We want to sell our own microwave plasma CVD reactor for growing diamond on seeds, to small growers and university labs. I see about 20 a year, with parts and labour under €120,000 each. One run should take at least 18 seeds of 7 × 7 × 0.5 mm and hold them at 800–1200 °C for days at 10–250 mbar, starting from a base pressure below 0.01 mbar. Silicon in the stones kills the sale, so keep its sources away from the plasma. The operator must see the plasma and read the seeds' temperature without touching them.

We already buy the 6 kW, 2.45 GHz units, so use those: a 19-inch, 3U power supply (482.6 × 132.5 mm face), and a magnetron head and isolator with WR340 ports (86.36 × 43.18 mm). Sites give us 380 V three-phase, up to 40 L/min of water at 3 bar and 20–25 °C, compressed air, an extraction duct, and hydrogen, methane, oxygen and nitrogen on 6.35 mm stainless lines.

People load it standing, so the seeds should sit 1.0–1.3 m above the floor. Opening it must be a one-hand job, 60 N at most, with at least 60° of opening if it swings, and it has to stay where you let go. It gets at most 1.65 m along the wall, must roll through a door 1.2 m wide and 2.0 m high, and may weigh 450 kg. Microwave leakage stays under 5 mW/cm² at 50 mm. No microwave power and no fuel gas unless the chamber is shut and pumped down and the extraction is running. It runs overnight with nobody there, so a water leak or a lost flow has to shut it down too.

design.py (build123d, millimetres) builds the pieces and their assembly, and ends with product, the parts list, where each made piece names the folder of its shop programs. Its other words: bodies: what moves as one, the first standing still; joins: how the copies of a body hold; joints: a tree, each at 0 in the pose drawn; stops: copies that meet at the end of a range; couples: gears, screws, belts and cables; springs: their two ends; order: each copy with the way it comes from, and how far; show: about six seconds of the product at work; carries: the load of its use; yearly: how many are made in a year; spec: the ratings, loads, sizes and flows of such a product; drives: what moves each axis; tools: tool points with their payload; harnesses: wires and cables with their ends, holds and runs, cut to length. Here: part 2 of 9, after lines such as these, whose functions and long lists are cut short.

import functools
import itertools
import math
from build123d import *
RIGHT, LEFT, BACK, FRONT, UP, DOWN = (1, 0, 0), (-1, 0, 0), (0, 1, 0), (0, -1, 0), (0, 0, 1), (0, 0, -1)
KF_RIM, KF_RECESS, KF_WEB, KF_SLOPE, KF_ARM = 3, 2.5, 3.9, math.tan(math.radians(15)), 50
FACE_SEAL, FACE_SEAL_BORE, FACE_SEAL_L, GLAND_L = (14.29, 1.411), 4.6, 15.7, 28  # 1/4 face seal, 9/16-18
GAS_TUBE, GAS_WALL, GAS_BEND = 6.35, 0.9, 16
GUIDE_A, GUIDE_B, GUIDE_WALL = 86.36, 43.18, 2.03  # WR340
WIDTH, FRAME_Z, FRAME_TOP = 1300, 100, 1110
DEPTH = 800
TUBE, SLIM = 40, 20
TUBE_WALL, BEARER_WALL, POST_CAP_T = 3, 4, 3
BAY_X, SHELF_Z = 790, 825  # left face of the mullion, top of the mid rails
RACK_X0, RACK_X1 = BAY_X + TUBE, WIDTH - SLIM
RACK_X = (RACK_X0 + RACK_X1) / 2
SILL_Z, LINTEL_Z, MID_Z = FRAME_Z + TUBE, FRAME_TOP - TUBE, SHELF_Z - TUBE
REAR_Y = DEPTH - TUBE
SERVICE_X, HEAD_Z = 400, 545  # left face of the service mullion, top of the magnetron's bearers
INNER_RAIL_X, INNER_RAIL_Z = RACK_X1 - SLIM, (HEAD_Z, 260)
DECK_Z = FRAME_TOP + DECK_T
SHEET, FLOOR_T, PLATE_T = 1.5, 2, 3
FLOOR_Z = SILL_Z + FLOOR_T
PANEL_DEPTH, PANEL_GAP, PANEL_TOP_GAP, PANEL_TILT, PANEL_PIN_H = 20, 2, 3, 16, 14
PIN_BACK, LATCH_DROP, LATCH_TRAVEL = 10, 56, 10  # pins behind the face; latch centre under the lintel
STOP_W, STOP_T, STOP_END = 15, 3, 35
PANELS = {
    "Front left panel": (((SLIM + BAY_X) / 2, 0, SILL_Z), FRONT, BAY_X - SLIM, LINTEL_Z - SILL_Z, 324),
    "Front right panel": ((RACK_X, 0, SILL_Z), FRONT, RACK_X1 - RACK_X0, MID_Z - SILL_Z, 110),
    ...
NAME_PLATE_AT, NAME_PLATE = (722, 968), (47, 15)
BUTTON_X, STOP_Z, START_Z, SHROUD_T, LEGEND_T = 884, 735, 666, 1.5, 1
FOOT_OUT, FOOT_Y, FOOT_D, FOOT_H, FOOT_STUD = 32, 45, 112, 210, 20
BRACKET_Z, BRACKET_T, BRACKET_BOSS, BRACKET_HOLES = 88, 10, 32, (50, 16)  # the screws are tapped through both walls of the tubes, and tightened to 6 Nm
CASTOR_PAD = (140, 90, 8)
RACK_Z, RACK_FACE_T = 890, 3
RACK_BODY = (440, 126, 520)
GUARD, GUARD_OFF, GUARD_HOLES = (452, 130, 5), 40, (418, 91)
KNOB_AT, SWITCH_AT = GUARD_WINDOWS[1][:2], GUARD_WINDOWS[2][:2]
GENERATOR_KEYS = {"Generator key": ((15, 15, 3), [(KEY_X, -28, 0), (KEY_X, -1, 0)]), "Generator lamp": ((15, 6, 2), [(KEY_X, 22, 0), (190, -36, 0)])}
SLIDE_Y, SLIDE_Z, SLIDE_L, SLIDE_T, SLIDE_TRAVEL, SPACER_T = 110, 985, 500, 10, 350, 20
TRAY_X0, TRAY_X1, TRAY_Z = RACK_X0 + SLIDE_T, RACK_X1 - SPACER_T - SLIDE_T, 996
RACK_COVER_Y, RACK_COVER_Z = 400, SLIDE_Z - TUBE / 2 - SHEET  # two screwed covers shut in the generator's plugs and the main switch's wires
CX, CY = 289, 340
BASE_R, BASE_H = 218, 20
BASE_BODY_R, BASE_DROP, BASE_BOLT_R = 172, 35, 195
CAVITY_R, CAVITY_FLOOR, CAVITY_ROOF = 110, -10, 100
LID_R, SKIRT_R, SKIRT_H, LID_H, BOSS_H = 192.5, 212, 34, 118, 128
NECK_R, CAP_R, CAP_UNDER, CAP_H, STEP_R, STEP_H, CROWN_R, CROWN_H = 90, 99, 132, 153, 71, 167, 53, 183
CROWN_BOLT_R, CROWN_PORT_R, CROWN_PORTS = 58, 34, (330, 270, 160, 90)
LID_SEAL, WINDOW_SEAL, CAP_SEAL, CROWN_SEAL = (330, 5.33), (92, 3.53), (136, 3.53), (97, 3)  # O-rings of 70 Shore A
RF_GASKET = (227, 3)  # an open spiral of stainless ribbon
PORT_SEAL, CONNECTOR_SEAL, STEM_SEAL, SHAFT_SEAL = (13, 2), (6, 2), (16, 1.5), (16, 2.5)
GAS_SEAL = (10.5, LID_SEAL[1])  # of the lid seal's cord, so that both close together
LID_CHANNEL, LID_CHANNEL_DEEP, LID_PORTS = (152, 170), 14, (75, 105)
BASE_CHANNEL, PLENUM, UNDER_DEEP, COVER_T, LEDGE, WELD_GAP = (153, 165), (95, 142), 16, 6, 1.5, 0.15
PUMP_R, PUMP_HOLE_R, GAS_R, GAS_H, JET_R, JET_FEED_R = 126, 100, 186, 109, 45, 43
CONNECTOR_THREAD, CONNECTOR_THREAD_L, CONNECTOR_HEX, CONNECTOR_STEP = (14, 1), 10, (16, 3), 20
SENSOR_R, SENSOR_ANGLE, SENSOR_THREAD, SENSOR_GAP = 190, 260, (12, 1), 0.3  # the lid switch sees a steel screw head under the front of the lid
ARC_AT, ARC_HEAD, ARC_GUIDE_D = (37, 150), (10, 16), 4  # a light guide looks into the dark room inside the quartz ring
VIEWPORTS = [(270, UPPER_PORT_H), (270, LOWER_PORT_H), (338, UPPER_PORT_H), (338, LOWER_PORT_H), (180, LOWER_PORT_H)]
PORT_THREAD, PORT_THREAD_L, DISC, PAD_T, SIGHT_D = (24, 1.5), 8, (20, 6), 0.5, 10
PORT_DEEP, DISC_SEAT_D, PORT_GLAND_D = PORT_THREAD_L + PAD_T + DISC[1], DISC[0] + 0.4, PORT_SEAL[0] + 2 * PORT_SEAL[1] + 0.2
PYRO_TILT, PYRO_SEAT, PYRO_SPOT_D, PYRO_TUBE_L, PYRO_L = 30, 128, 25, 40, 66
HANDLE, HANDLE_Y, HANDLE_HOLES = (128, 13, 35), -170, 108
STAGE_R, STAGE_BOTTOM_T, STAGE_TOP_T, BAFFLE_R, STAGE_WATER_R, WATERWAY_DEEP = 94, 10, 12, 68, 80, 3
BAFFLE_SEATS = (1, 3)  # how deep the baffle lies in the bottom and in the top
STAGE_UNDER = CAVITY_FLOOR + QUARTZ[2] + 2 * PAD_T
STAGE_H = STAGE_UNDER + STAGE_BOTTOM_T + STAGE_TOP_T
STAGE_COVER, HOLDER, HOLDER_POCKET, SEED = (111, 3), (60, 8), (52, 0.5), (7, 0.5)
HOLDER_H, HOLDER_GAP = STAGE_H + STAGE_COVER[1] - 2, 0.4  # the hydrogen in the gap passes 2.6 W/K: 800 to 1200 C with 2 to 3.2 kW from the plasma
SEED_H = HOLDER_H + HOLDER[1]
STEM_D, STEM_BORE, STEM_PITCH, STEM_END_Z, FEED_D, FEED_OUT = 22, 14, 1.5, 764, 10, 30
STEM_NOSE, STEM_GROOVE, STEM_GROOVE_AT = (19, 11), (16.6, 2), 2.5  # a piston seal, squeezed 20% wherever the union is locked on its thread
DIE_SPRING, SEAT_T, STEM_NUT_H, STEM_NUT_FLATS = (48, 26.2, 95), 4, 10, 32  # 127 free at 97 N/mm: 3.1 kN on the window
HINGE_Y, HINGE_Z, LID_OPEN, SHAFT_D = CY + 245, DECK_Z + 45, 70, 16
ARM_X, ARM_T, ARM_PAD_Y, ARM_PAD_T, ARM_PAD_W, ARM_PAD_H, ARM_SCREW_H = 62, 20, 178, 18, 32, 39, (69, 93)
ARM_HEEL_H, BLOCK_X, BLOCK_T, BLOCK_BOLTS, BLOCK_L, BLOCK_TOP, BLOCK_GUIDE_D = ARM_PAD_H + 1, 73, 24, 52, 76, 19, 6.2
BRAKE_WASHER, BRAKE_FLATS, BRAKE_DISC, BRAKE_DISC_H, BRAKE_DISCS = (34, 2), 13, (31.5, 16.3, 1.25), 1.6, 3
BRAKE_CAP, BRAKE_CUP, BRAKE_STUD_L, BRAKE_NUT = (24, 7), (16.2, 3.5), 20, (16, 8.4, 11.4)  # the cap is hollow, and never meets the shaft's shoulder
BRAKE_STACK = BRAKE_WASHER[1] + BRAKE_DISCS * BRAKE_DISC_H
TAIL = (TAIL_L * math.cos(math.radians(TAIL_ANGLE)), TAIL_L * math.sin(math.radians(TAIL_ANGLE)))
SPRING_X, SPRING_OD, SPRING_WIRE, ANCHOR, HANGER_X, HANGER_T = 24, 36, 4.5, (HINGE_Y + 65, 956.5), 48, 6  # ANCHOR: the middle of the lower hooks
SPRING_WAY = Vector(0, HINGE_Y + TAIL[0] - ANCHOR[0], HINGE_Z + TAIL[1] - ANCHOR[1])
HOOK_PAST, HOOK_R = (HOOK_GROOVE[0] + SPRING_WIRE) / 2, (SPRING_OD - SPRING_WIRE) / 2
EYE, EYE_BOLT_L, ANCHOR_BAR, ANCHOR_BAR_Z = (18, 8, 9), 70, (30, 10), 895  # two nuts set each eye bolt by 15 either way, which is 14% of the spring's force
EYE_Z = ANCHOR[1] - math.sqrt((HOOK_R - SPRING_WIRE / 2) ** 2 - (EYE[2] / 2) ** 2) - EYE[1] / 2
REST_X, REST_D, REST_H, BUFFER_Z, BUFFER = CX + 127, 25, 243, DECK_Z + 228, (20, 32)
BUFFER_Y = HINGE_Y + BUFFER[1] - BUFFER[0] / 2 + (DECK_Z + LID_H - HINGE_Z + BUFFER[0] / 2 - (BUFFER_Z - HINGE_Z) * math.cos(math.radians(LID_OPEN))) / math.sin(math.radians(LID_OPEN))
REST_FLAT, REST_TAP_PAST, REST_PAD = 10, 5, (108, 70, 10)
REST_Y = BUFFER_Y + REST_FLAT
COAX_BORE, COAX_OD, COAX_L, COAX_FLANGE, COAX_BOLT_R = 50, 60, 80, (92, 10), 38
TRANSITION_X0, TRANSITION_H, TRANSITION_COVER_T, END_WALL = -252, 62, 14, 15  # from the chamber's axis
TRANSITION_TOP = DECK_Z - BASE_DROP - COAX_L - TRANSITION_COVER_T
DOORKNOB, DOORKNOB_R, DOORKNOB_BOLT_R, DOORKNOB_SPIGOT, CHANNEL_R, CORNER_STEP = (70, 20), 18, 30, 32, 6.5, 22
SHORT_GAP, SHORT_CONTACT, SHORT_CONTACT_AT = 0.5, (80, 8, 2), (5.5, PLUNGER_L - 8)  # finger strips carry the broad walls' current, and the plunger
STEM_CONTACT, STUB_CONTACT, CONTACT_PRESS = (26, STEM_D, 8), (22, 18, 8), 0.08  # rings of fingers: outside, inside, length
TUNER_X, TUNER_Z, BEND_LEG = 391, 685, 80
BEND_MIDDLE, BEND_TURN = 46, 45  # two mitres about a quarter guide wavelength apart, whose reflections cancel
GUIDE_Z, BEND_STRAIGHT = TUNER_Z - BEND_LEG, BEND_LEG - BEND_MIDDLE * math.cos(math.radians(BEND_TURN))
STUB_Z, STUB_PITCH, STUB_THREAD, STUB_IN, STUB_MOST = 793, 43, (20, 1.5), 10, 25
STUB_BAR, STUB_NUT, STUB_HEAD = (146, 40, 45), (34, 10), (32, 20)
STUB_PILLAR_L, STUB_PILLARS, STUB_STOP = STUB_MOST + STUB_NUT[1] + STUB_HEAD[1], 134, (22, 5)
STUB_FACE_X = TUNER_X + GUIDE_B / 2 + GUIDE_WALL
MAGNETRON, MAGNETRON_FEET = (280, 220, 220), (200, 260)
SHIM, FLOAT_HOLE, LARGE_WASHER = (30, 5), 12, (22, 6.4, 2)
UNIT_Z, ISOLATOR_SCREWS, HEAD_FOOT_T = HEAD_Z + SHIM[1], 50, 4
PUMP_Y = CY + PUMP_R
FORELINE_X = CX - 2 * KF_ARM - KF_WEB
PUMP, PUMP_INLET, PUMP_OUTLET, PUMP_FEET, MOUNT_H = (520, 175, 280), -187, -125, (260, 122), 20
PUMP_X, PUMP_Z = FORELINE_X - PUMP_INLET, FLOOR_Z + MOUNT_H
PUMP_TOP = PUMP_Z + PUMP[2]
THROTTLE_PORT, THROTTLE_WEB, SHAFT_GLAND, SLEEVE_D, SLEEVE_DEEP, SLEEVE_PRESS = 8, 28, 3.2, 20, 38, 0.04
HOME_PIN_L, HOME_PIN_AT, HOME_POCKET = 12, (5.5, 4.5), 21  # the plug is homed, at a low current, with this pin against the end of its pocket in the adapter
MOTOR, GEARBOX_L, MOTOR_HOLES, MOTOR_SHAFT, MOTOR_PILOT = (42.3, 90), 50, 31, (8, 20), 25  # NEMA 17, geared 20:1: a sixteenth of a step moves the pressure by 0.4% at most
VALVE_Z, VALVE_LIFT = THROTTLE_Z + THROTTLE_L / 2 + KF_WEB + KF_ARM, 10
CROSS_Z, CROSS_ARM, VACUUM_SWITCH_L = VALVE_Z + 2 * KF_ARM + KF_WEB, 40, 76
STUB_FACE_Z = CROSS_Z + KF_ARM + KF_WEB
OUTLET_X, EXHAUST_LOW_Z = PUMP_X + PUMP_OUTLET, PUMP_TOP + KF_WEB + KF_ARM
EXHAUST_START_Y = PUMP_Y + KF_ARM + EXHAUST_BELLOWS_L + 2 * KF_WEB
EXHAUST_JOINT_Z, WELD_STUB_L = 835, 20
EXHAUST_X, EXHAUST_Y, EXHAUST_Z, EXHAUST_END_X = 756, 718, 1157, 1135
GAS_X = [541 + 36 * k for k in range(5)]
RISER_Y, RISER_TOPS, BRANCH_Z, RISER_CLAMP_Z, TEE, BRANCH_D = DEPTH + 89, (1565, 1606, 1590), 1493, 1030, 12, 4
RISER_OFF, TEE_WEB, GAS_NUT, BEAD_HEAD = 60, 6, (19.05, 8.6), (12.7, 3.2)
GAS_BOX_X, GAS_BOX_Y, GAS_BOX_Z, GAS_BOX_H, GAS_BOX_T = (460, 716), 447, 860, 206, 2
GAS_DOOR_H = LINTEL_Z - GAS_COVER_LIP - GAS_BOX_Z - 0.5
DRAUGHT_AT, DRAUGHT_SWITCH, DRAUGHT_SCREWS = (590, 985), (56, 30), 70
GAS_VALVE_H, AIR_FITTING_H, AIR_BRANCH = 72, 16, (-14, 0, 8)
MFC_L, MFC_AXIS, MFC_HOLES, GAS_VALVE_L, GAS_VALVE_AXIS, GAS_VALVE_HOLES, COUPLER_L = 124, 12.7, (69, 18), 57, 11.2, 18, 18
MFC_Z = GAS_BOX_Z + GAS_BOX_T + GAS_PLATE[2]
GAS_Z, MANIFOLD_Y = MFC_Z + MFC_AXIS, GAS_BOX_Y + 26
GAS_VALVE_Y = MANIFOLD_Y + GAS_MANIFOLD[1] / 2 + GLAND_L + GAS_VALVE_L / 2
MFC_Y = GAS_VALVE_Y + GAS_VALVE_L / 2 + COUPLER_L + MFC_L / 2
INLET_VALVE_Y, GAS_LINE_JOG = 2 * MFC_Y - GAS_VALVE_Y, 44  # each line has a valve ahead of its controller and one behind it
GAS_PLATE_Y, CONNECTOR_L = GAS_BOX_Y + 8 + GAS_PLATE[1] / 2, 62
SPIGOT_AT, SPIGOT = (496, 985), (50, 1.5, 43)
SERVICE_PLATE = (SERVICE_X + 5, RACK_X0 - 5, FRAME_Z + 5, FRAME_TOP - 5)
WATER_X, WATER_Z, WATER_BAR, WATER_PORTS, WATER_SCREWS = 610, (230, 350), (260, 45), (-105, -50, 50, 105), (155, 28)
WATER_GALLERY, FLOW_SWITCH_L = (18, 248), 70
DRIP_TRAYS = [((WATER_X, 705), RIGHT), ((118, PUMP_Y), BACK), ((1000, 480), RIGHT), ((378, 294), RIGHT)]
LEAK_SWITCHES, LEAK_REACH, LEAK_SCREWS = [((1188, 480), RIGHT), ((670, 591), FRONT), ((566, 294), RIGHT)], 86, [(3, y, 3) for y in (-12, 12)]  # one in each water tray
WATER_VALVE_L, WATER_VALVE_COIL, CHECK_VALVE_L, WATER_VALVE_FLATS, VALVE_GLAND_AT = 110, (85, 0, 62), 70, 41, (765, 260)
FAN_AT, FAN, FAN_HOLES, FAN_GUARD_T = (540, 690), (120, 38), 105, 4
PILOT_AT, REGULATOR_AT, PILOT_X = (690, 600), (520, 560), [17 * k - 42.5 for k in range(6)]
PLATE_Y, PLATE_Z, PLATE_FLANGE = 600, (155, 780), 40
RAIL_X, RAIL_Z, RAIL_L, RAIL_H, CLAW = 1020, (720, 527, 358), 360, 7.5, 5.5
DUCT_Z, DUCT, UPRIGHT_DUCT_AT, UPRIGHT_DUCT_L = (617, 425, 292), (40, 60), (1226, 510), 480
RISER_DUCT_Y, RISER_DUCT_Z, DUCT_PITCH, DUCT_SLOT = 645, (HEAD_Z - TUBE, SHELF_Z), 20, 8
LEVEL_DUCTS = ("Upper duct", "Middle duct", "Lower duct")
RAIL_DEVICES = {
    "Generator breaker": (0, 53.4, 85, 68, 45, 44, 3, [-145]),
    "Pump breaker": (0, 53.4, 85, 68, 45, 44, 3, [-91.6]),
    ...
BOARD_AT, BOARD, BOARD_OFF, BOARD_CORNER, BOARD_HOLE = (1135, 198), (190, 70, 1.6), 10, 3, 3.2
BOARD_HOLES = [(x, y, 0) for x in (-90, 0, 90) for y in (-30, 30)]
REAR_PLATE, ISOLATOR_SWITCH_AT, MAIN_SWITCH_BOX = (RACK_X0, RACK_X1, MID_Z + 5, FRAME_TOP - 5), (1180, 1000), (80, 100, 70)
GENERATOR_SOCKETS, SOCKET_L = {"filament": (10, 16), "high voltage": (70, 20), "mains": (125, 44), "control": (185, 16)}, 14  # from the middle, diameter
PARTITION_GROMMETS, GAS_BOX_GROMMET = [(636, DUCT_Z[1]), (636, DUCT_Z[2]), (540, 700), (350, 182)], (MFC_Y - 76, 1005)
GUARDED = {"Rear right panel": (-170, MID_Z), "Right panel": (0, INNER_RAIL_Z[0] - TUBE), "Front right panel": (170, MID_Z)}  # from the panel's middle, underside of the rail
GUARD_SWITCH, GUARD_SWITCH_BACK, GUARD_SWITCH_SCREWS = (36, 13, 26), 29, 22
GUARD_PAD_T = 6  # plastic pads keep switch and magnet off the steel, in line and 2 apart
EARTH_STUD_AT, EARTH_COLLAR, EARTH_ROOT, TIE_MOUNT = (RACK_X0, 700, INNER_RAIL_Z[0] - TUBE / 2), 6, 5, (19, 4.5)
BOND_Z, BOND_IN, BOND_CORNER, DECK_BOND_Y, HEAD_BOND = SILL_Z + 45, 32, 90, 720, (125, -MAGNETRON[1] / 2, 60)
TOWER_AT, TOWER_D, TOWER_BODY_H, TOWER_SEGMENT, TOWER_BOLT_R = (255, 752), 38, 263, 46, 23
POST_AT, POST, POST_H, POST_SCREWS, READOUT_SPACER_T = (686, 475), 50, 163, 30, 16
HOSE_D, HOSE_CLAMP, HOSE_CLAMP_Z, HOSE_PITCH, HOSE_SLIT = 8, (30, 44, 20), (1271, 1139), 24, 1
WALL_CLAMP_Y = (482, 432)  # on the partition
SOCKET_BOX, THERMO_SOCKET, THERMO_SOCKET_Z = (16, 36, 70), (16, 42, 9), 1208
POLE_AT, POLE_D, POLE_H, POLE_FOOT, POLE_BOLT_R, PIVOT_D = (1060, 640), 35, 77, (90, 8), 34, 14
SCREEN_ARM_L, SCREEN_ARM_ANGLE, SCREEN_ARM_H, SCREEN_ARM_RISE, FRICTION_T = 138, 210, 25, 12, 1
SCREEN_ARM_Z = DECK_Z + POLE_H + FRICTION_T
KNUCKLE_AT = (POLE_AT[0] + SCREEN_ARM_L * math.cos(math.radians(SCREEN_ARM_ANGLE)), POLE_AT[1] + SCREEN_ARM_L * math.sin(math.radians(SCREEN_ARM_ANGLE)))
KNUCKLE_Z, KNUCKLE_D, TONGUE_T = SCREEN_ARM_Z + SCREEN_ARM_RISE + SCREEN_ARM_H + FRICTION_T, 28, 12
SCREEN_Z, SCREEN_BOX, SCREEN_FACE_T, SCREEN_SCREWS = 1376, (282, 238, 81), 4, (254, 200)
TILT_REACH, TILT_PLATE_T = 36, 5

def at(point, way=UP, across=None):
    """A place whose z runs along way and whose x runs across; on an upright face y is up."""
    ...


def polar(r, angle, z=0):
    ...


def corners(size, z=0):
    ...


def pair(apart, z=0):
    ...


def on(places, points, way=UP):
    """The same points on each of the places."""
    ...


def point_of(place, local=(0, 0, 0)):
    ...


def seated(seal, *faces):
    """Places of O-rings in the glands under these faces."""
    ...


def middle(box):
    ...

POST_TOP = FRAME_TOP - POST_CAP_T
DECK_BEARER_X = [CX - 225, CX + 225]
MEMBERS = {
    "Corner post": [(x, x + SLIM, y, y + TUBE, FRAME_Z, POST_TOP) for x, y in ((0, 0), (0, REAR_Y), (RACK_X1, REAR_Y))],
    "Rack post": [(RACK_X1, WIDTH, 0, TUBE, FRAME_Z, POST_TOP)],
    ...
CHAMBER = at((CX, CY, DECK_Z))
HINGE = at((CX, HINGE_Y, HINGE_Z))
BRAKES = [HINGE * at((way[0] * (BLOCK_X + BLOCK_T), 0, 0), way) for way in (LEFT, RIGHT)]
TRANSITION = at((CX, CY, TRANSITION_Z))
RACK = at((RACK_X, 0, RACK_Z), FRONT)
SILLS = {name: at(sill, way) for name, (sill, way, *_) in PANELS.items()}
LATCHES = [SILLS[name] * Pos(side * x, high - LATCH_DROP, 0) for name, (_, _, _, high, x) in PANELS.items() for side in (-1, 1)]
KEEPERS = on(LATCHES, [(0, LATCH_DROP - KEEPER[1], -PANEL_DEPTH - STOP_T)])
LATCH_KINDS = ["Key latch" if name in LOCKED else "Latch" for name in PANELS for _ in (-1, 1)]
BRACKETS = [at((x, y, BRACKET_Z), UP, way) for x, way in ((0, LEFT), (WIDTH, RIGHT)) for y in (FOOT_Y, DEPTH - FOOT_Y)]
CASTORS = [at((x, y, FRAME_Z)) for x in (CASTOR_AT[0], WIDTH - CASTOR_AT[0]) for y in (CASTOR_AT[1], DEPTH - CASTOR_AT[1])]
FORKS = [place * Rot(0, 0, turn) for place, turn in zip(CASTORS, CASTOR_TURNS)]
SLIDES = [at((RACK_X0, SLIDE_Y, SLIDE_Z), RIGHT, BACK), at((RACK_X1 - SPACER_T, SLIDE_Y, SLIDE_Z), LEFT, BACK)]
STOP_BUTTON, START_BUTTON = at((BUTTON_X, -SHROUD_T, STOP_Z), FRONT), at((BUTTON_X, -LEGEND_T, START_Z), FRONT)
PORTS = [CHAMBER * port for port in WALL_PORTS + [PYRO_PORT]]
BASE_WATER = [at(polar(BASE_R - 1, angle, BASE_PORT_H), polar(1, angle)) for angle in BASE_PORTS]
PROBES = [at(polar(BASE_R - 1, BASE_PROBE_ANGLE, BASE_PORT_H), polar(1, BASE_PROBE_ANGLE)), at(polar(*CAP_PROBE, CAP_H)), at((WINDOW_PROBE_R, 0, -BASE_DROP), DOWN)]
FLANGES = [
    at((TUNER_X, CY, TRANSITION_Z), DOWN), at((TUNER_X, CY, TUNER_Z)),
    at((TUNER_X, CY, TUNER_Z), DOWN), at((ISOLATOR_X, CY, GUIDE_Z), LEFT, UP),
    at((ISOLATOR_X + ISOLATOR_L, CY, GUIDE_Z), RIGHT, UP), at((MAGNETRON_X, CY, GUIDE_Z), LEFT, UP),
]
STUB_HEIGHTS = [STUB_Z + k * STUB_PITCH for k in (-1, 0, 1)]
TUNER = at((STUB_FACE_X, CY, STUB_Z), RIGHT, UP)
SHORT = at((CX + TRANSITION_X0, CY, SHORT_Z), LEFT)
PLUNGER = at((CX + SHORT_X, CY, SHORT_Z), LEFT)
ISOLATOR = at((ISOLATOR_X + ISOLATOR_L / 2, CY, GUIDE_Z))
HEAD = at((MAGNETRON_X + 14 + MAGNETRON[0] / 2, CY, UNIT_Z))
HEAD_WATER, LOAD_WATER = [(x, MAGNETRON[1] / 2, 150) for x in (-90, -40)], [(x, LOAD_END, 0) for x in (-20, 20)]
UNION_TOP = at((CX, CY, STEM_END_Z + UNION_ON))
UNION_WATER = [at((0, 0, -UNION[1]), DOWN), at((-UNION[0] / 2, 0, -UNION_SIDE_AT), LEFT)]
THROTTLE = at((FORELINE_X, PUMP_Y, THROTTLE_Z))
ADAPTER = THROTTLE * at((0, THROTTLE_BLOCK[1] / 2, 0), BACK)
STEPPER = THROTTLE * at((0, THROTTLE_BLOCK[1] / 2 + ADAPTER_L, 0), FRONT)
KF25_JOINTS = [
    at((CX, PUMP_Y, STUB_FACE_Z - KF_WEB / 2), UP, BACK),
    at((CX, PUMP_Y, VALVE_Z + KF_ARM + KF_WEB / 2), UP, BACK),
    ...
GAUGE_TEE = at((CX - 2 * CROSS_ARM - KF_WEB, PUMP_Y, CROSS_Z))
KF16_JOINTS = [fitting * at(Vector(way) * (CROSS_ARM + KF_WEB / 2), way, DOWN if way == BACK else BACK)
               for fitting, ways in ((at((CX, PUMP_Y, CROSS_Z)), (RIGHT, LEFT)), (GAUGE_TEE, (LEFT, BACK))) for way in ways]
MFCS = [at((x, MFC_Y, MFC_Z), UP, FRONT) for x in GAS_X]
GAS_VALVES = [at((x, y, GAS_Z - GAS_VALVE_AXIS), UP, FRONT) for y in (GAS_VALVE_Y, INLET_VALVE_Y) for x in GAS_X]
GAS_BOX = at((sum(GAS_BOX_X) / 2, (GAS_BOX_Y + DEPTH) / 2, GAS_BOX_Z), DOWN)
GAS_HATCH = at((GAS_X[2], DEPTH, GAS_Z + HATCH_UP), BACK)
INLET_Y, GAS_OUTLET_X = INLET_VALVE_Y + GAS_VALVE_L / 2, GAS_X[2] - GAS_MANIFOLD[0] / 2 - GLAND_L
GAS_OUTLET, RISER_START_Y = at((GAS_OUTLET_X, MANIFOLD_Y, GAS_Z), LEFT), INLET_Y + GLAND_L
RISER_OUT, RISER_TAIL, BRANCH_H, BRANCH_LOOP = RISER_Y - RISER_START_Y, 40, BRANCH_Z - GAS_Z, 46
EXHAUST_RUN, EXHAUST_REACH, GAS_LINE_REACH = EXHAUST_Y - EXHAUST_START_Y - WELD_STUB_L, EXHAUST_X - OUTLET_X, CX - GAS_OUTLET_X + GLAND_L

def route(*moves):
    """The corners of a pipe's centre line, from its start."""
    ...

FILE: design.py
# The risers end in weld ends for the building's lines; the vent riser branches from the nitrogen riser, and passes behind the oxygen riser
GAS_PIPES = {
    "Gas line": route((-GAS_LINE_JOG, 0, 0), (0, CY + GAS_R - MANIFOLD_Y, 0), (GAS_LINE_REACH + GAS_LINE_JOG, 0, 0), (0, 0, DECK_Z - CONNECTOR_L - GLAND_L - GAS_Z)),
    **{f"{gas} riser": route((0, RISER_OUT, 0), (0, 0, top - GAS_Z), (0, RISER_TAIL, 0)) for gas, top in zip(("Fuel gas", "Oxygen"), RISER_TOPS[::2])},
    "Nitrogen riser": route((0, RISER_OUT, 0), (0, 0, BRANCH_H - TEE_WEB / 2)),
    "Nitrogen tail": route((0, 0, RISER_TOPS[1] - BRANCH_Z - TEE_WEB / 2), (0, RISER_TAIL, 0)),
    "Vent riser": route((0, RISER_OUT, 0), (0, 0, BRANCH_H), (0, BRANCH_LOOP, 0), (GAS_X[2] - GAS_X[4], 0, 0), (0, TEE / 2 - BRANCH_LOOP, 0)),
}
WATER_BARS = [at((WATER_X, DEPTH, z), FRONT) for z in WATER_Z]
WATER_OUTLETS = [bar * Pos(x, 0, WATER_BAR[1] + out) for bar, out in zip(WATER_BARS, (0, FLOW_SWITCH_L)) for x in WATER_PORTS]
FAN_PLACE, PILOTS, REGULATOR = (at((x, DEPTH, z), FRONT) for x, z in (FAN_AT, PILOT_AT, REGULATOR_AT))
MAIN_SWITCH = at((ISOLATOR_SWITCH_AT[0], DEPTH, ISOLATOR_SWITCH_AT[1]), BACK)
RAILS = [at((RAIL_X, PLATE_Y + FLOOR_T, z), BACK) for z in RAIL_Z]
DUCTS = [at((RAIL_X, PLATE_Y + FLOOR_T, z), BACK) for z in DUCT_Z]
UPRIGHT_DUCT = at((UPRIGHT_DUCT_AT[0], PLATE_Y + FLOOR_T, UPRIGHT_DUCT_AT[1]), BACK, UP)
BOARD_PLACE = at((BOARD_AT[0], PLATE_Y + FLOOR_T, BOARD_AT[1]), BACK)
PLATE_SEATS = [at((x, PLATE_Y - 22, z - TUBE / 2), way) for x, way in ((RACK_X0, RIGHT), (INNER_RAIL_X, LEFT)) for z in INNER_RAIL_Z]
TOWER, INSTRUMENT_POST, POLE = (at((x, y, DECK_Z)) for x, y in (TOWER_AT, POST_AT, POLE_AT))
READOUT_PLACE = INSTRUMENT_POST * Pos(0, 0, POST_H + READOUT_SPACER_T)
HOSE_CLAMPS = [at((POST_AT[0], POST_AT[1] + POST / 2, z), BACK) for z in HOSE_CLAMP_Z] + [at((BAY_X - SHEET, y, SHELF_Z - TUBE / 2), LEFT, DOWN) for y in WALL_CLAMP_Y]
SOCKET_PLACE = INSTRUMENT_POST * at((-POST / 2, -6, 3 + SOCKET_BOX[2] / 2), LEFT)
THERMO_PLACE = at((POST_AT[0] + 15, POST_AT[1] - POST / 2, THERMO_SOCKET_Z), FRONT)
PIVOTS = [at((*POLE_AT, SCREEN_ARM_Z + SCREEN_ARM_H)), at((*KNUCKLE_AT, SCREEN_ARM_Z + SCREEN_ARM_RISE), DOWN),
          at((KNUCKLE_AT[0] - TONGUE_T / 2, KNUCKLE_AT[1], SCREEN_Z), LEFT, DOWN)]
SCREEN_BACK = at((KNUCKLE_AT[0], KNUCKLE_AT[1] - TILT_REACH, SCREEN_Z), FRONT)
SCREEN_FRONT = SCREEN_BACK * Pos(0, 0, SCREEN_BOX[2] + SCREEN_FACE_T)
POST_WAYS = [at((-POST / 2, 0, 46), RIGHT), at((13, -POST / 2, THERMO_SOCKET_Z - DECK_Z + 12), (-13, POST / 2, 0))]
GUARD_SWITCHES = [SILLS[name] * at((x, z - SILL_Z - GUARD_PAD_T, -GUARD_SWITCH_BACK), FRONT, RIGHT) for name, (x, z) in GUARDED.items()]
PARTITION_X = BAY_X - SHEET


def face_bond(x, inner_face, inward, way, long=230):
    """From a sheet in the front or the rear to a stud that passes through the floor into the bottom rail."""
    return at((x, inner_face, BOND_Z), inward, way), at((x, BOND_IN if inward == BACK else DEPTH - BOND_IN, FLOOR_Z), UP, way), long


def side_bond(face, inward):
    return at((face + inward[0] * SHEET, BOND_CORNER, BOND_Z), inward, BACK), at((face + inward[0] * BOND_CORNER, BOND_IN, FLOOR_Z), UP, BACK), 290


# Earth bond: the stud on the piece and the stud on the frame, x the way of the lead, and the lead's length
BONDS = {
    "Front left panel": face_bond(700, SHEET, BACK, LEFT), "Front right panel": face_bond(910, SHEET, BACK, RIGHT),
    "Left panel": side_bond(0, RIGHT), "Right panel": side_bond(WIDTH, LEFT),
    "Rear left panel": face_bond(BOND_CORNER, DEPTH - SHEET, FRONT, RIGHT), "Rear right panel": face_bond(WIDTH - BOND_CORNER, DEPTH - SHEET, FRONT, LEFT),
    "Service panel": (at((462, DEPTH, BOND_Z), FRONT, UP), at((SERVICE_X + TUBE, DEPTH - TUBE / 2, 330), RIGHT, DOWN), 140),
    "Deck": (at((RACK_X0 + 60, DECK_BOND_Y, FRAME_TOP), DOWN, FRONT), at((RACK_X0, DECK_BOND_Y, FRAME_TOP - TUBE / 2), RIGHT, FRONT), 120),
    "Magnetron head": (HEAD * at(HEAD_BOND, FRONT, RIGHT), HEAD * at((HEAD_BOND[0] + 10, -MAGNETRON_FEET[1] / 2, -SHIM[1]), UP, RIGHT), 120),
}
WELDED_BONDS = [*PANELS, "Service panel"]
# Cable tie mount: the copy that it is stuck to, its place, the way it stands, the way of the cables, their thickness
TIES = {
    "services": ("Service panel-1", (775, DEPTH, 405), FRONT, UP, 15),
    "air 1": ("Service panel-1", (712, DEPTH, 755), FRONT, UP, 11), "air 2": ("Service panel-1", (732, DEPTH, 890), FRONT, UP, 11), "valve air": ("Gas box-1", (520, 690, GAS_BOX_Z), DOWN, LEFT, 4),
    "box air": ("Gas box-1", (GAS_BOX_X[1], EXHAUST_Y, 985), RIGHT, FRONT, 11),
    "detector 1": ("Partition-1", (PARTITION_X, 560, 470), LEFT, FRONT, 3), "detector 2": ("Isolator bearer-1", (740, CY, HEAD_Z - TUBE), DOWN, LEFT, 3),
    "detector 3": ("Isolator bearer-1", (620, CY, HEAD_Z - TUBE), DOWN, LEFT, 3),
    "readout 1": ("Gas box-1", (GAS_BOX_X[1], 532, 930), RIGHT, UP, 8), "readout 2": ("Gas box-1", (GAS_BOX_X[1], 482, 1025), RIGHT, FRONT, 8),
    "readout 3": ("Deck-1", (720, 330, FRAME_TOP), DOWN, LEFT, 8),
    "throttle": ("Throttle motor-1", point_of(STEPPER, (0, 0, -MOTOR[1])), BACK, LEFT, 5),
    "probe 1": ("Chamber base-1", (CX + 157, CY, DECK_Z - BASE_DROP), DOWN, RIGHT, 3), "probe 2": ("Deck bearer-1", (DECK_BEARER_X[1], CY, LINTEL_Z), DOWN, RIGHT, 3),
    "probe 3": ("Deck-1", (635, 375, FRAME_TOP), DOWN, (1, 1, 0), 3), "probe 4": ("Deck-1", (717, 457, FRAME_TOP), DOWN, (1, 1, 0), 3),
    "box 1": ("Gas box-1", (690, 600, GAS_BOX_Z), DOWN, LEFT, 14), "box 2": ("Gas box-1", (480, 600, GAS_BOX_Z), DOWN, LEFT, 12),
    "deck 1": ("Deck-1", (390, 710, FRAME_TOP), DOWN, LEFT, 10), "deck 2": ("Deck-1", (170, 710, FRAME_TOP), DOWN, LEFT, 9),
    "bearer": ("Hinge bearer-1", (110, HINGE_Y, LINTEL_Z), DOWN, FRONT, 9),
    **{f"lid {k}": ("Deck bearer-2", (DECK_BEARER_X[0], y, LINTEL_Z), DOWN, FRONT, 5) for k, y in ((1, 400), (2, 200))},
    "pump 1": ("Left floor-1", (720, 520, FLOOR_Z), UP, BACK, 8), "pump 2": ("Left floor-1", (776, 596, FLOOR_Z), UP, BACK, 8),
    "pump 3": ("Partition-1", (PARTITION_X, PARTITION_GROMMETS[1][0], 244), LEFT, UP, 8),
    "shelf 1": ("Shelf-1", (1236, 480, SHELF_Z), DOWN, FRONT, 8), "shelf 2": ("Shelf-1", (1236, 170, SHELF_Z), DOWN, FRONT, 7),
    "shelf 3": ("Shelf-1", (1040, 120, SHELF_Z), DOWN, LEFT, 7), "panel": ("Front right panel-1", (990, SHEET, 690), BACK, LEFT, 7),
    "junction 1": ("Deck-1", (900, 330, FRAME_TOP), DOWN, BACK, 4), "junction 2": ("Deck-1", (1200, 650, FRAME_TOP), DOWN, RIGHT, 4),
    "junction 3": ("Deck-1", (1010, 535, FRAME_TOP), DOWN, (1, 1, 0), 4), "junction 4": ("Right slide rail-1", (RACK_X1, 660, SLIDE_Z + 6), LEFT, UP, 4),
    "leak 1": ("Right floor-1", (1236, 560, FLOOR_Z), UP, BACK, 4),
    **{f"leak {k}": (f"{side} floor-1", (x, PARTITION_GROMMETS[3][0], FLOOR_Z), UP, LEFT, 4) for k, side, x in ((2, "Right", 1170), (3, "Right", 900), (4, "Left", 728))},
    "leak 5": ("Left floor-1", (670, 500, FLOOR_Z), UP, BACK, 4),
    "guard 1": ("Right mid rail-1", (RACK_X1, 360, SHELF_Z - TUBE / 2), LEFT, FRONT, 3), "guard 2": ("Right inner rail-1", (INNER_RAIL_X, 360, HEAD_Z - TUBE / 2), LEFT, BACK, 3),
}

PLACES = {
    **{name: [at(middle(box), UP, LEFT if box[0] == RACK_X1 != boxes[0][0] else RIGHT) for box in boxes] for name, boxes in MEMBERS.items()},
    "Post cap": on(at((WIDTH / 2, DEPTH / 2, POST_TOP)), corners((WIDTH - SLIM, REAR_Y))),
    "Castor pad": [castor * at((0, 0, CASTOR_PAD[2] / 2), way, across) for castor, way, across in zip(CASTORS, (UP, DOWN, DOWN, UP), (RIGHT, RIGHT, LEFT, LEFT))],
    "Rest pad": [at((DECK_BEARER_X[1] - (TUBE + REST_PAD[0]) / 2, HINGE_Y + (TUBE + REST_PAD[1]) / 2, FRAME_TOP - REST_PAD[2]))],
    "Long panel stop": [at((x, PANEL_DEPTH, SILL_Z + STOP_END)) for x in (SLIM + STOP_W / 2, BAY_X - STOP_W / 2)],
    "Short panel stop": [at((x, PANEL_DEPTH, SILL_Z + STOP_END)) for x in (RACK_X0 + STOP_W / 2, RACK_X1 - STOP_W / 2)],
    "Spring hanger": [at((CX + side * HANGER_X - HANGER_T / 2, *ANCHOR), RIGHT) for side in (-1, 1)],
    "Anchor bar": [at((CX, ANCHOR[0], ANCHOR_BAR_Z))], "Anchor bolt": on(at((CX, ANCHOR[0], EYE_Z)), pair(2 * SPRING_X)),
    "Anchor nut": [nut for z, way in ((ANCHOR_BAR[1], UP), (0, DOWN)) for nut in on(at((CX, ANCHOR[0], ANCHOR_BAR_Z)), pair(2 * SPRING_X, z), way)],
    "Foot bracket": BRACKETS,
    "Levelling foot": on(BRACKETS, [(FOOT_OUT, 0, -BRACKET_Z)]),
    "Foot stud": on(BRACKETS, [(FOOT_OUT, 0, -BRACKET_Z)]),
    "Foot nut": on(BRACKETS, [(FOOT_OUT, 0, 0)], DOWN),
    "Castor plate": CASTORS, "Castor fork": FORKS, "Castor wheel": FORKS,
    "Left floor": [at(((SLIM + BAY_X) / 2, DEPTH / 2, SILL_Z))],
    "Right floor": [at((RACK_X, DEPTH / 2, SILL_Z))],
    "Partition": [at((BAY_X, DEPTH / 2, (FLOOR_Z + LINTEL_Z) / 2), LEFT)],
    "Shelf": [at(((BAY_X + WIDTH) / 2, DEPTH / 2, SHELF_Z))],
    "Deck": [at((WIDTH / 2, DEPTH / 2, FRAME_TOP))],
    "Service panel": [at((sum(SERVICE_PLATE[:2]) / 2, DEPTH, sum(SERVICE_PLATE[2:]) / 2), BACK)],
    "Rear plate": [at((sum(REAR_PLATE[:2]) / 2, DEPTH, sum(REAR_PLATE[2:]) / 2), BACK)],
    **{name: [SILLS[name] * Pos(0, (high - PANEL_TOP_GAP) / 2, 0)] for name, (_, _, _, high, _) in PANELS.items()},
    "Panel pin": [SILLS[name] * at((side * x, 0, -PIN_BACK), BACK) for name, (*_, x) in PANELS.items() for side in (-1, 1)],
    **{f"{kind} {part}": [place for place, its in zip(LATCHES, LATCH_KINDS) if its == kind] for kind in ("Latch", "Key latch") for part in ("body", "slider")},
    "Latch keeper": KEEPERS[:4] + KEEPERS[8:], "Side keeper": KEEPERS[4:8],
    "Name plate": [at((NAME_PLATE_AT[0], 0, NAME_PLATE_AT[1]), FRONT)],
    "Stop shroud": [STOP_BUTTON * Pos(0, 0, -SHROUD_T)], "Stop button body": [STOP_BUTTON], "Stop button head": [STOP_BUTTON],
    "Legend plate": [START_BUTTON * Pos(0, 0, -LEGEND_T)], "Start button body": [START_BUTTON], "Start button cap": [START_BUTTON],
    "Button nut": [at((BUTTON_X, SHEET, z), BACK) for z in (STOP_Z, START_Z)],
    "Contact block": [STOP_BUTTON, START_BUTTON],
    # Rack bay
    "Generator": [RACK], "Generator display": [RACK],
    "Generator knob": [RACK * Pos(*KNOB_AT, RACK_FACE_T)], "Generator switch": [RACK * Pos(*SWITCH_AT, RACK_FACE_T)],
    **{name: on(RACK, places) for name, (_, places) in GENERATOR_KEYS.items()},
    "Guard standoff": on(RACK, corners(GUARD_HOLES, RACK_FACE_T)),
    "Rack guard": [RACK * Pos(0, 0, RACK_FACE_T + GUARD_OFF)],
    "Guard washer": on(RACK, corners(GUARD_HOLES, RACK_FACE_T + GUARD_OFF + GUARD[2])),
    "Slide spacer": [at((RACK_X1, SLIDE_Y, SLIDE_Z), LEFT, BACK)],
    "Slide track": SLIDES, "Slide runner": SLIDES,
    "Tray": [at(((TRAY_X0 + TRAY_X1) / 2, SLIDE_Y + SLIDE_L / 2, TRAY_Z))],
    "Rack top cover": [at(((BAY_X + WIDTH) / 2, (RACK_COVER_Y + DEPTH) / 2, RACK_COVER_Z))],
    "Rack side cover": [at((WIDTH, (RACK_COVER_Y + DEPTH) / 2, (SHELF_Z + SLIDE_Z - TUBE / 2) / 2), RIGHT)],
    "High-voltage plug": [at((RACK_X + GENERATOR_SOCKETS["high voltage"][0], RACK_BODY[2] + SOCKET_L, RACK_Z), BACK)],
    # Chamber
    "Chamber base": [CHAMBER], "Lid": [CHAMBER], "Lid cap": [CHAMBER], "Lid crown": [CHAMBER],
    "Plenum cover": [CHAMBER * Pos(0, 0, -BASE_DROP)], "Base water cover": [CHAMBER * Pos(0, 0, -BASE_DROP)],
    "Lid water cover": [CHAMBER * Pos(0, 0, LID_H - COVER_T)],
    "Pump stub": [at((CX, PUMP_Y, STUB_FACE_Z))],
    "Lid seal": seated(LID_SEAL, CHAMBER * Pos(0, 0, BASE_H)), "RF gasket": seated(RF_GASKET, CHAMBER * Pos(0, 0, BASE_H)),
    "Gas seal": seated(GAS_SEAL, CHAMBER * Pos(0, GAS_R, BASE_H)), "Connector seal": seated(CONNECTOR_SEAL, CHAMBER * Pos(0, GAS_R, CONNECTOR_THREAD_L)),
    "Gas plug": [CHAMBER * at((0, LID_R - 0.5, GAS_H), FRONT)],
    "Gas connector": [CHAMBER * at((0, GAS_R, 0), DOWN)],
    "Lid switch": [CHAMBER * at(polar(SENSOR_R, SENSOR_ANGLE), DOWN)],
    "Wall thermocouple": [CHAMBER * probe for probe in PROBES],
    "Arc sensor": [CHAMBER * at(polar(*ARC_AT, -BASE_DROP - COAX_FLANGE[1]), DOWN, polar(1, ARC_AT[1] - 90))],
    "Window seal": seated(WINDOW_SEAL, CHAMBER * Pos(0, 0, CAVITY_FLOOR + PAD_T), CHAMBER * at((0, 0, STAGE_UNDER - PAD_T), DOWN)),
    "Window pad": on(CHAMBER, [(0, 0, CAVITY_FLOOR), (0, 0, STAGE_UNDER - PAD_T)]),
    "Quartz ring": [CHAMBER * Pos(0, 0, CAVITY_FLOOR + PAD_T)],
    "Stage bottom": [CHAMBER * Pos(0, 0, STAGE_UNDER)],
    "Stage baffle": [CHAMBER * Pos(0, 0, STAGE_UNDER + STAGE_BOTTOM_T - BAFFLE_SEATS[0])],
    "Stage top": [CHAMBER * Pos(0, 0, STAGE_UNDER + STAGE_BOTTOM_T)],
    "Stage stem": [at((CX, CY, STEM_END_Z))], "Feed tube": [at((CX, CY, STEM_END_Z - FEED_OUT))],
    "Stage cover": [CHAMBER * Pos(0, 0, STAGE_H - 1)], "Seed holder": [CHAMBER * Pos(0, 0, HOLDER_H)],
    "Diamond seed": on(CHAMBER, [(8.5 * i, 8.5 * j, SEED_H - HOLDER_POCKET[1]) for i in range(-2, 3) for j in range(-2, 3) if abs(i * j) < 4]),
    "Cap seal": seated(CAP_SEAL, CHAMBER * Pos(0, 0, BOSS_H)), "Crown seal": seated(CROWN_SEAL, CHAMBER * Pos(0, 0, STEP_H)),
    "Port seal": seated(PORT_SEAL, *on(PORTS, [(0, 0, -PORT_DEEP)])), "Port window": on(PORTS, [(0, 0, -PORT_DEEP)]),
    "Port pad": on(PORTS, [(0, 0, -PORT_THREAD_L - PAD_T)]),
    "Viewport nut": PORTS[:len(VIEWPORTS)], "Side port": PORTS[len(VIEWPORTS):-1],
    "Pyrometer tube": PORTS[-1:], "Pyrometer head": [PORTS[-1] * Pos(0, 0, PYRO_TUBE_L)],
    "Lid handle": [CHAMBER * Pos(0, HANDLE_Y, LID_H)],
    "Lid fitting": on(CHAMBER, [polar(CROWN_PORT_R, a, CROWN_H) for a in CROWN_PORTS] + [polar(sum(LID_CHANNEL) / 2, a, LID_H) for a in LID_PORTS]),
    "Base fitting": [CHAMBER * port for port in BASE_WATER],
    # Hinge
    "Hinge arm": on(HINGE, [(side * ARM_X - ARM_T / 2, 0, 0) for side in (-1, 1)], RIGHT),
    "Hinge block": [HINGE * at((way[0] * BLOCK_X, 0, 0), way) for way in (LEFT, RIGHT)],
    "Hinge bush": [HINGE * at((way[0] * BLOCK_X, 0, 0), way) for way in (LEFT, RIGHT)],
    "Hinge spring": on(at((CX, HINGE_Y, DECK_Z)), corners((2 * BLOCK_X + BLOCK_T, BLOCK_BOLTS))),
    "Hinge shaft": [HINGE * at((0, 0, 0), RIGHT)], "Spring pin": [HINGE * at((0, *TAIL), RIGHT)],
    "Hinge friction washer": BRAKES, "Hinge cap": on(BRAKES, [(0, 0, BRAKE_STACK)]), "Brake nut": on(BRAKES, [(0, 0, BRAKE_STACK + BRAKE_CAP[1])]),
    "Hinge disc spring": [brake * at((0, 0, BRAKE_WASHER[1] + (k + k % 2) * BRAKE_DISC_H), (UP, DOWN)[k % 2]) for brake in BRAKES for k in range(BRAKE_DISCS)],
    "Lid spring": [at((CX + side * SPRING_X, *ANCHOR), SPRING_WAY, SPRING_WAY.cross(Vector(RIGHT))) * Pos(0, 0, -HOOK_R) for side in (-1, 1)],
    "Lid rest": [at((REST_X, REST_Y, DECK_Z))], "Lid buffer": [at((REST_X, BUFFER_Y, BUFFER_Z), FRONT)],
    # Microwave line
    "Coaxial tube": [at((CX, CY, TRANSITION_TOP + TRANSITION_COVER_T))],
    "Transition body": [TRANSITION], "Transition cover": [at((CX, CY, TRANSITION_TOP))],
    "Doorknob": [at((CX, CY, TRANSITION_TOP - GUIDE_B))],
    "Stem contact": [at((CX, CY, TRANSITION_TOP - GUIDE_B + DOORKNOB[1] - STEM_CONTACT[2]))],
    "Short contact": [PLUNGER * at((0, way[1] * (GUIDE_B / 2 - SHORT_CONTACT[2]), z), way) for way in (BACK, FRONT) for z in SHORT_CONTACT_AT],
    "Stub contact": [at((TUNER_X + GUIDE_B / 2, CY, z), RIGHT) for z in STUB_HEIGHTS],
    "Short plunger": [PLUNGER], "Plunger plug": [PLUNGER], "Short screw": [SHORT], "Short knob": [SHORT * Pos(0, 0, 0.1)],
    "Spring seat": [TRANSITION * at((0, 0, 0), DOWN), TRANSITION * Pos(0, 0, -DIE_SPRING[2] - 2 * SEAT_T)],
    "Window spring": [TRANSITION * Pos(0, 0, -DIE_SPRING[2] - SEAT_T)],
    "Stem nut": on(TRANSITION, [(0, 0, -DIE_SPRING[2] - 2 * SEAT_T - k * STEM_NUT_H) for k in (0, 1)], DOWN) + [UNION_TOP],
    "Water union": [UNION_TOP], "Stem seal": [at((CX, CY, STEM_END_Z + STEM_GROOVE_AT))],
    "Guide flange": FLANGES[:2] + FLANGES[4:], "Bend flange": FLANGES[2:4],

    "Tuner tube": [FLANGES[1]], "Bend tube": FLANGES[2:4], "Bend middle": [FLANGES[2] * Pos(0, 0, BEND_STRAIGHT) * Rot(0, BEND_TURN, 0)], "Straight tube": [FLANGES[4]],
    "Stub bar": [TUNER], "Stub stop pillar": on(TUNER, pair(STUB_PILLARS, STUB_BAR[2])), "Stub stop": [TUNER * Pos(0, 0, STUB_BAR[2] + STUB_PILLAR_L)],
    "Tuning stub": [at((TUNER_X + GUIDE_B / 2 - STUB_IN, CY, z), RIGHT) for z in STUB_HEIGHTS],
    "Stub lock nut": [at((STUB_FACE_X + STUB_BAR[2], CY, z), RIGHT) for z in STUB_HEIGHTS],
    "Isolator": [ISOLATOR], "Magnetron head": [HEAD],
    "Shim": on(ISOLATOR, pair(ISOLATOR_SCREWS, HEAD_Z - GUIDE_Z)) + [HEAD * at(foot, UP, LEFT if foot[1] > 0 else RIGHT) for foot in corners(MAGNETRON_FEET, -SHIM[1])],
    "Large washer": on(ISOLATOR, pair(ISOLATOR_SCREWS, HEAD_Z - TUBE_WALL - GUIDE_Z), DOWN) + on(HEAD, corners(MAGNETRON_FEET, HEAD_FOOT_T)),
    # Vacuum line
    "Gauge cross": [at((CX, PUMP_Y, CROSS_Z))],
    "Gauge tee": [GAUGE_TEE], **{name: [KF16_JOINTS[k] * Pos(0, 0, KF_WEB / 2)] for name, k in (("Vacuum switch", 0), ("Pirani gauge", 2), ("Capacitance gauge", 3))},
    "Isolation valve": [at((CX, PUMP_Y, VALVE_Z + KF_ARM), DOWN, LEFT)], "Isolation poppet": [at((CX, PUMP_Y, VALVE_Z + KF_ARM), DOWN, LEFT)],
    "Vacuum elbow": [at((FORELINE_X, PUMP_Y, VALVE_Z)), at((OUTLET_X, PUMP_Y, EXHAUST_LOW_Z), UP, BACK)],
    "Throttle body": [THROTTLE], "Throttle shaft": [THROTTLE * at((0, 0, 0), BACK)],
    "Throttle sleeve": [ADAPTER * Pos(0, 0, -SLEEVE_DEEP)], "Throttle stop pin": [ADAPTER * at((-HOME_PIN_AT[0] - HOME_PIN_L, 0, HOME_PIN_AT[1]), LEFT)],
    "Throttle seal": [ADAPTER * Pos(0, 0, -SHAFT_GLAND / 2)], "Throttle adapter": [ADAPTER], "Throttle motor": [STEPPER], "Throttle motor shaft": [STEPPER],
    "Foreline bellows": [at((FORELINE_X, PUMP_Y, PUMP_TOP + KF_WEB))],
    "Exhaust bellows": [KF25_JOINTS[7] * Pos(0, 0, KF_WEB / 2)],
    "Vacuum pump": [at((PUMP_X, PUMP_Y, PUMP_Z))], "Pump mount": on(at((PUMP_X, PUMP_Y, FLOOR_Z)), corners(PUMP_FEET)),
    "Exhaust riser": [at((OUTLET_X, EXHAUST_START_Y + WELD_STUB_L, EXHAUST_LOW_Z))],
    "Exhaust pipe": [at((EXHAUST_X, EXHAUST_Y, EXHAUST_JOINT_Z + KF_WEB / 2 + WELD_STUB_L))],
    "Weld flange": [KF25_JOINTS[k] * at((0, 0, way[2] * KF_WEB / 2), way) for k, way in ((8, UP), (9, DOWN), (9, UP), (10, DOWN))],
    "Exhaust collar": [at((EXHAUST_X, EXHAUST_Y, DECK_Z), UP, BACK)],
    "Exhaust nozzle": [KF25_JOINTS[10] * Pos(0, 0, KF_WEB / 2)],
    "KF25 ring": KF25_JOINTS, "KF25 seal": KF25_JOINTS, "KF25 clamp": KF25_JOINTS, "KF25 clamp jaw": KF25_JOINTS,
    "KF16 ring": KF16_JOINTS, "KF16 seal": KF16_JOINTS, "KF16 clamp": KF16_JOINTS, "KF16 clamp jaw": KF16_JOINTS,
    # Gas, water and air
    "Gas box": [GAS_BOX], "Gas box cover": [at((sum(GAS_BOX_X) / 2, (GAS_BOX_Y + DEPTH) / 2 - 1.5, LINTEL_Z))],
    "Gas box door": [at((sum(GAS_BOX_X) / 2, GAS_BOX_Y - 2 * GAS_BOX_T, GAS_BOX_Z + GAS_DOOR_H / 2), FRONT)], "Extraction switch": [at((GAS_BOX_X[0], *DRAUGHT_AT), LEFT)],
    "Gas plate": [at((GAS_X[2], GAS_PLATE_Y, GAS_BOX_Z + GAS_BOX_T))],
    "Hydrogen controller": MFCS[:1], "Trace gas controller": MFCS[1:3], "Oxygen controller": MFCS[3:4], "Vent controller": MFCS[4:],
    "Gas valve": GAS_VALVES,
    "Gas coupler": [at((x, y, GAS_Z), BACK) for y in (GAS_VALVE_Y + GAS_VALVE_L / 2, MFC_Y + MFC_L / 2) for x in GAS_X],
    "Air tee": on(GAS_VALVES[:len(GAS_X)], [(0, 0, GAS_VALVE_H)]),
    "Air elbow": [valve * at((0, 0, GAS_VALVE_H), UP, LEFT) for valve in GAS_VALVES[len(GAS_X):]],
    "Gas gland": [at((x, GAS_VALVE_Y - GAS_VALVE_L / 2, GAS_Z), FRONT) for x in GAS_X] + [CHAMBER * at((0, GAS_R, -CONNECTOR_L), DOWN)]
    + [at((x, INLET_Y, GAS_Z), BACK) for x in GAS_X],
    "Gas hatch cover": [GAS_HATCH * Pos(0, 0, PLATE_T)],
    "Gas outlet": [GAS_OUTLET * at((0, 0, 0), DOWN)], "Line gland": [GAS_OUTLET], "Line nut": [GAS_OUTLET],
    "Gas manifold": [at((GAS_X[2], MANIFOLD_Y, MFC_Z))],
    "Gas line": [at((GAS_OUTLET_X - GLAND_L, MANIFOLD_Y, GAS_Z))],
    "Fuel gas riser": [at((x, RISER_START_Y, GAS_Z)) for x in GAS_X[:2]],
    "Nitrogen riser": [at((GAS_X[2], RISER_START_Y, GAS_Z))], "Oxygen riser": [at((GAS_X[3], RISER_START_Y, GAS_Z))],
    "Vent riser": [at((GAS_X[4], RISER_START_Y, GAS_Z))],
    "Branch tee": [at((GAS_X[2], RISER_Y, BRANCH_Z))], "Nitrogen tail": [at((GAS_X[2], RISER_Y, BRANCH_Z + TEE_WEB / 2))],
    "Riser standoff": on(at((GAS_X[2], DEPTH + PLATE_T, RISER_CLAMP_Z), BACK), pair(108)),
    "Riser saddle": [at((GAS_X[2], DEPTH + PLATE_T + RISER_OFF, RISER_CLAMP_Z), BACK)], "Riser strap": [at((GAS_X[2], RISER_Y + GAS_TUBE / 2, RISER_CLAMP_Z), BACK)],
    "Exhaust spigot": [at((SPIGOT_AT[0], DEPTH, SPIGOT_AT[1]), BACK)],
    "Water manifold": WATER_BARS, "Drip tray": [at((x, y, FLOOR_Z), UP, along) for (x, y), along in DRIP_TRAYS],
    "Manifold plug": on(WATER_BARS, [(WATER_BAR[0] / 2, 0, WATER_BAR[1] / 2)], RIGHT),
    "Water valve": on(WATER_BARS[0], [(0, 0, 0)], DOWN), "Check valve": on(WATER_BARS[1], [(0, 0, 0)], DOWN),
    "Water nipple": [bar * at((0, 0, -long), DOWN) for bar, long in zip(WATER_BARS, (WATER_VALVE_L, CHECK_VALVE_L))],
    "Valve gland": [at((VALVE_GLAND_AT[0], DEPTH + PLATE_T, VALVE_GLAND_AT[1]), BACK)], "Valve gland nut": [at((VALVE_GLAND_AT[0], DEPTH, VALVE_GLAND_AT[1]), FRONT)],
    "Flow switch": on(WATER_BARS[1], [(x, 0, WATER_BAR[1]) for x in WATER_PORTS]),
    "Small water fitting": [WATER_OUTLETS[k] for k in (2, 3, 6, 7)],
    "Large water fitting": [WATER_OUTLETS[k] for k in (0, 1, 4, 5)] + [UNION_TOP * port for port in UNION_WATER] + on(ISOLATOR, LOAD_WATER, BACK),
    "Head water fitting": on(HEAD, HEAD_WATER, BACK), "Leak switch": [at((x, y, FLOOR_Z), UP, along) for (x, y), along in LEAK_SWITCHES],
    "Fan frame": [FAN_PLACE], "Fan rotor": [FAN_PLACE], "Fan guard": [FAN_PLACE * Pos(0, 0, FAN[1])],
    "Pilot valve block": [PILOTS], "Air regulator": [REGULATOR],
    # Electrics
    "Mounting plate": [at(((RACK_X0 + INNER_RAIL_X) / 2, PLATE_Y + FLOOR_T, sum(PLATE_Z) / 2), BACK)],
    "Plate shim": PLATE_SEATS, "Plate washer": on(PLATE_SEATS, [(0, 0, SHIM[1] + FLOOR_T)]),
    "Mounting rail": RAILS, **{name: [place] for name, place in zip(LEVEL_DUCTS, DUCTS)}, "Upright duct": [UPRIGHT_DUCT],
    "Riser duct": [at((PARTITION_X, RISER_DUCT_Y, sum(RISER_DUCT_Z) / 2), LEFT, UP)],
    "Tie mount": [at(point, way, along) for _, point, way, along, _ in TIES.values()],
    "Guard switch": GUARD_SWITCHES, "Guard magnet": on(GUARD_SWITCHES, [(0, GUARD_SWITCH_BACK - SHEET - GUARD_PAD_T - GUARD_SWITCH[1] / 2, 0)]),
    "Guard switch pad": on(GUARD_SWITCHES, [(0, 0, -GUARD_PAD_T)]), "Guard magnet pad": on(GUARD_SWITCHES, [(0, GUARD_SWITCH_BACK - SHEET, GUARD_SWITCH[2] / 2)], FRONT),
    "Earth stud": [at(EARTH_STUD_AT, RIGHT), *[frame for _, frame, _ in BONDS.values()], *[stud for name, (stud, *_) in BONDS.items() if name not in WELDED_BONDS]],
    "Welded earth stud": [MAIN_SWITCH * at((-70, -55, 0), DOWN), *[BONDS[name][0] for name in WELDED_BONDS]],
    **{name: on(RAILS[rail], [(x, 0, RAIL_H - CLAW) for x in middles]) for name, (rail, *_, middles) in RAIL_DEVICES.items()},
    "Interlock board": [BOARD_PLACE * Pos(0, 0, BOARD_OFF)], "Board standoff": on(BOARD_PLACE, BOARD_HOLES),
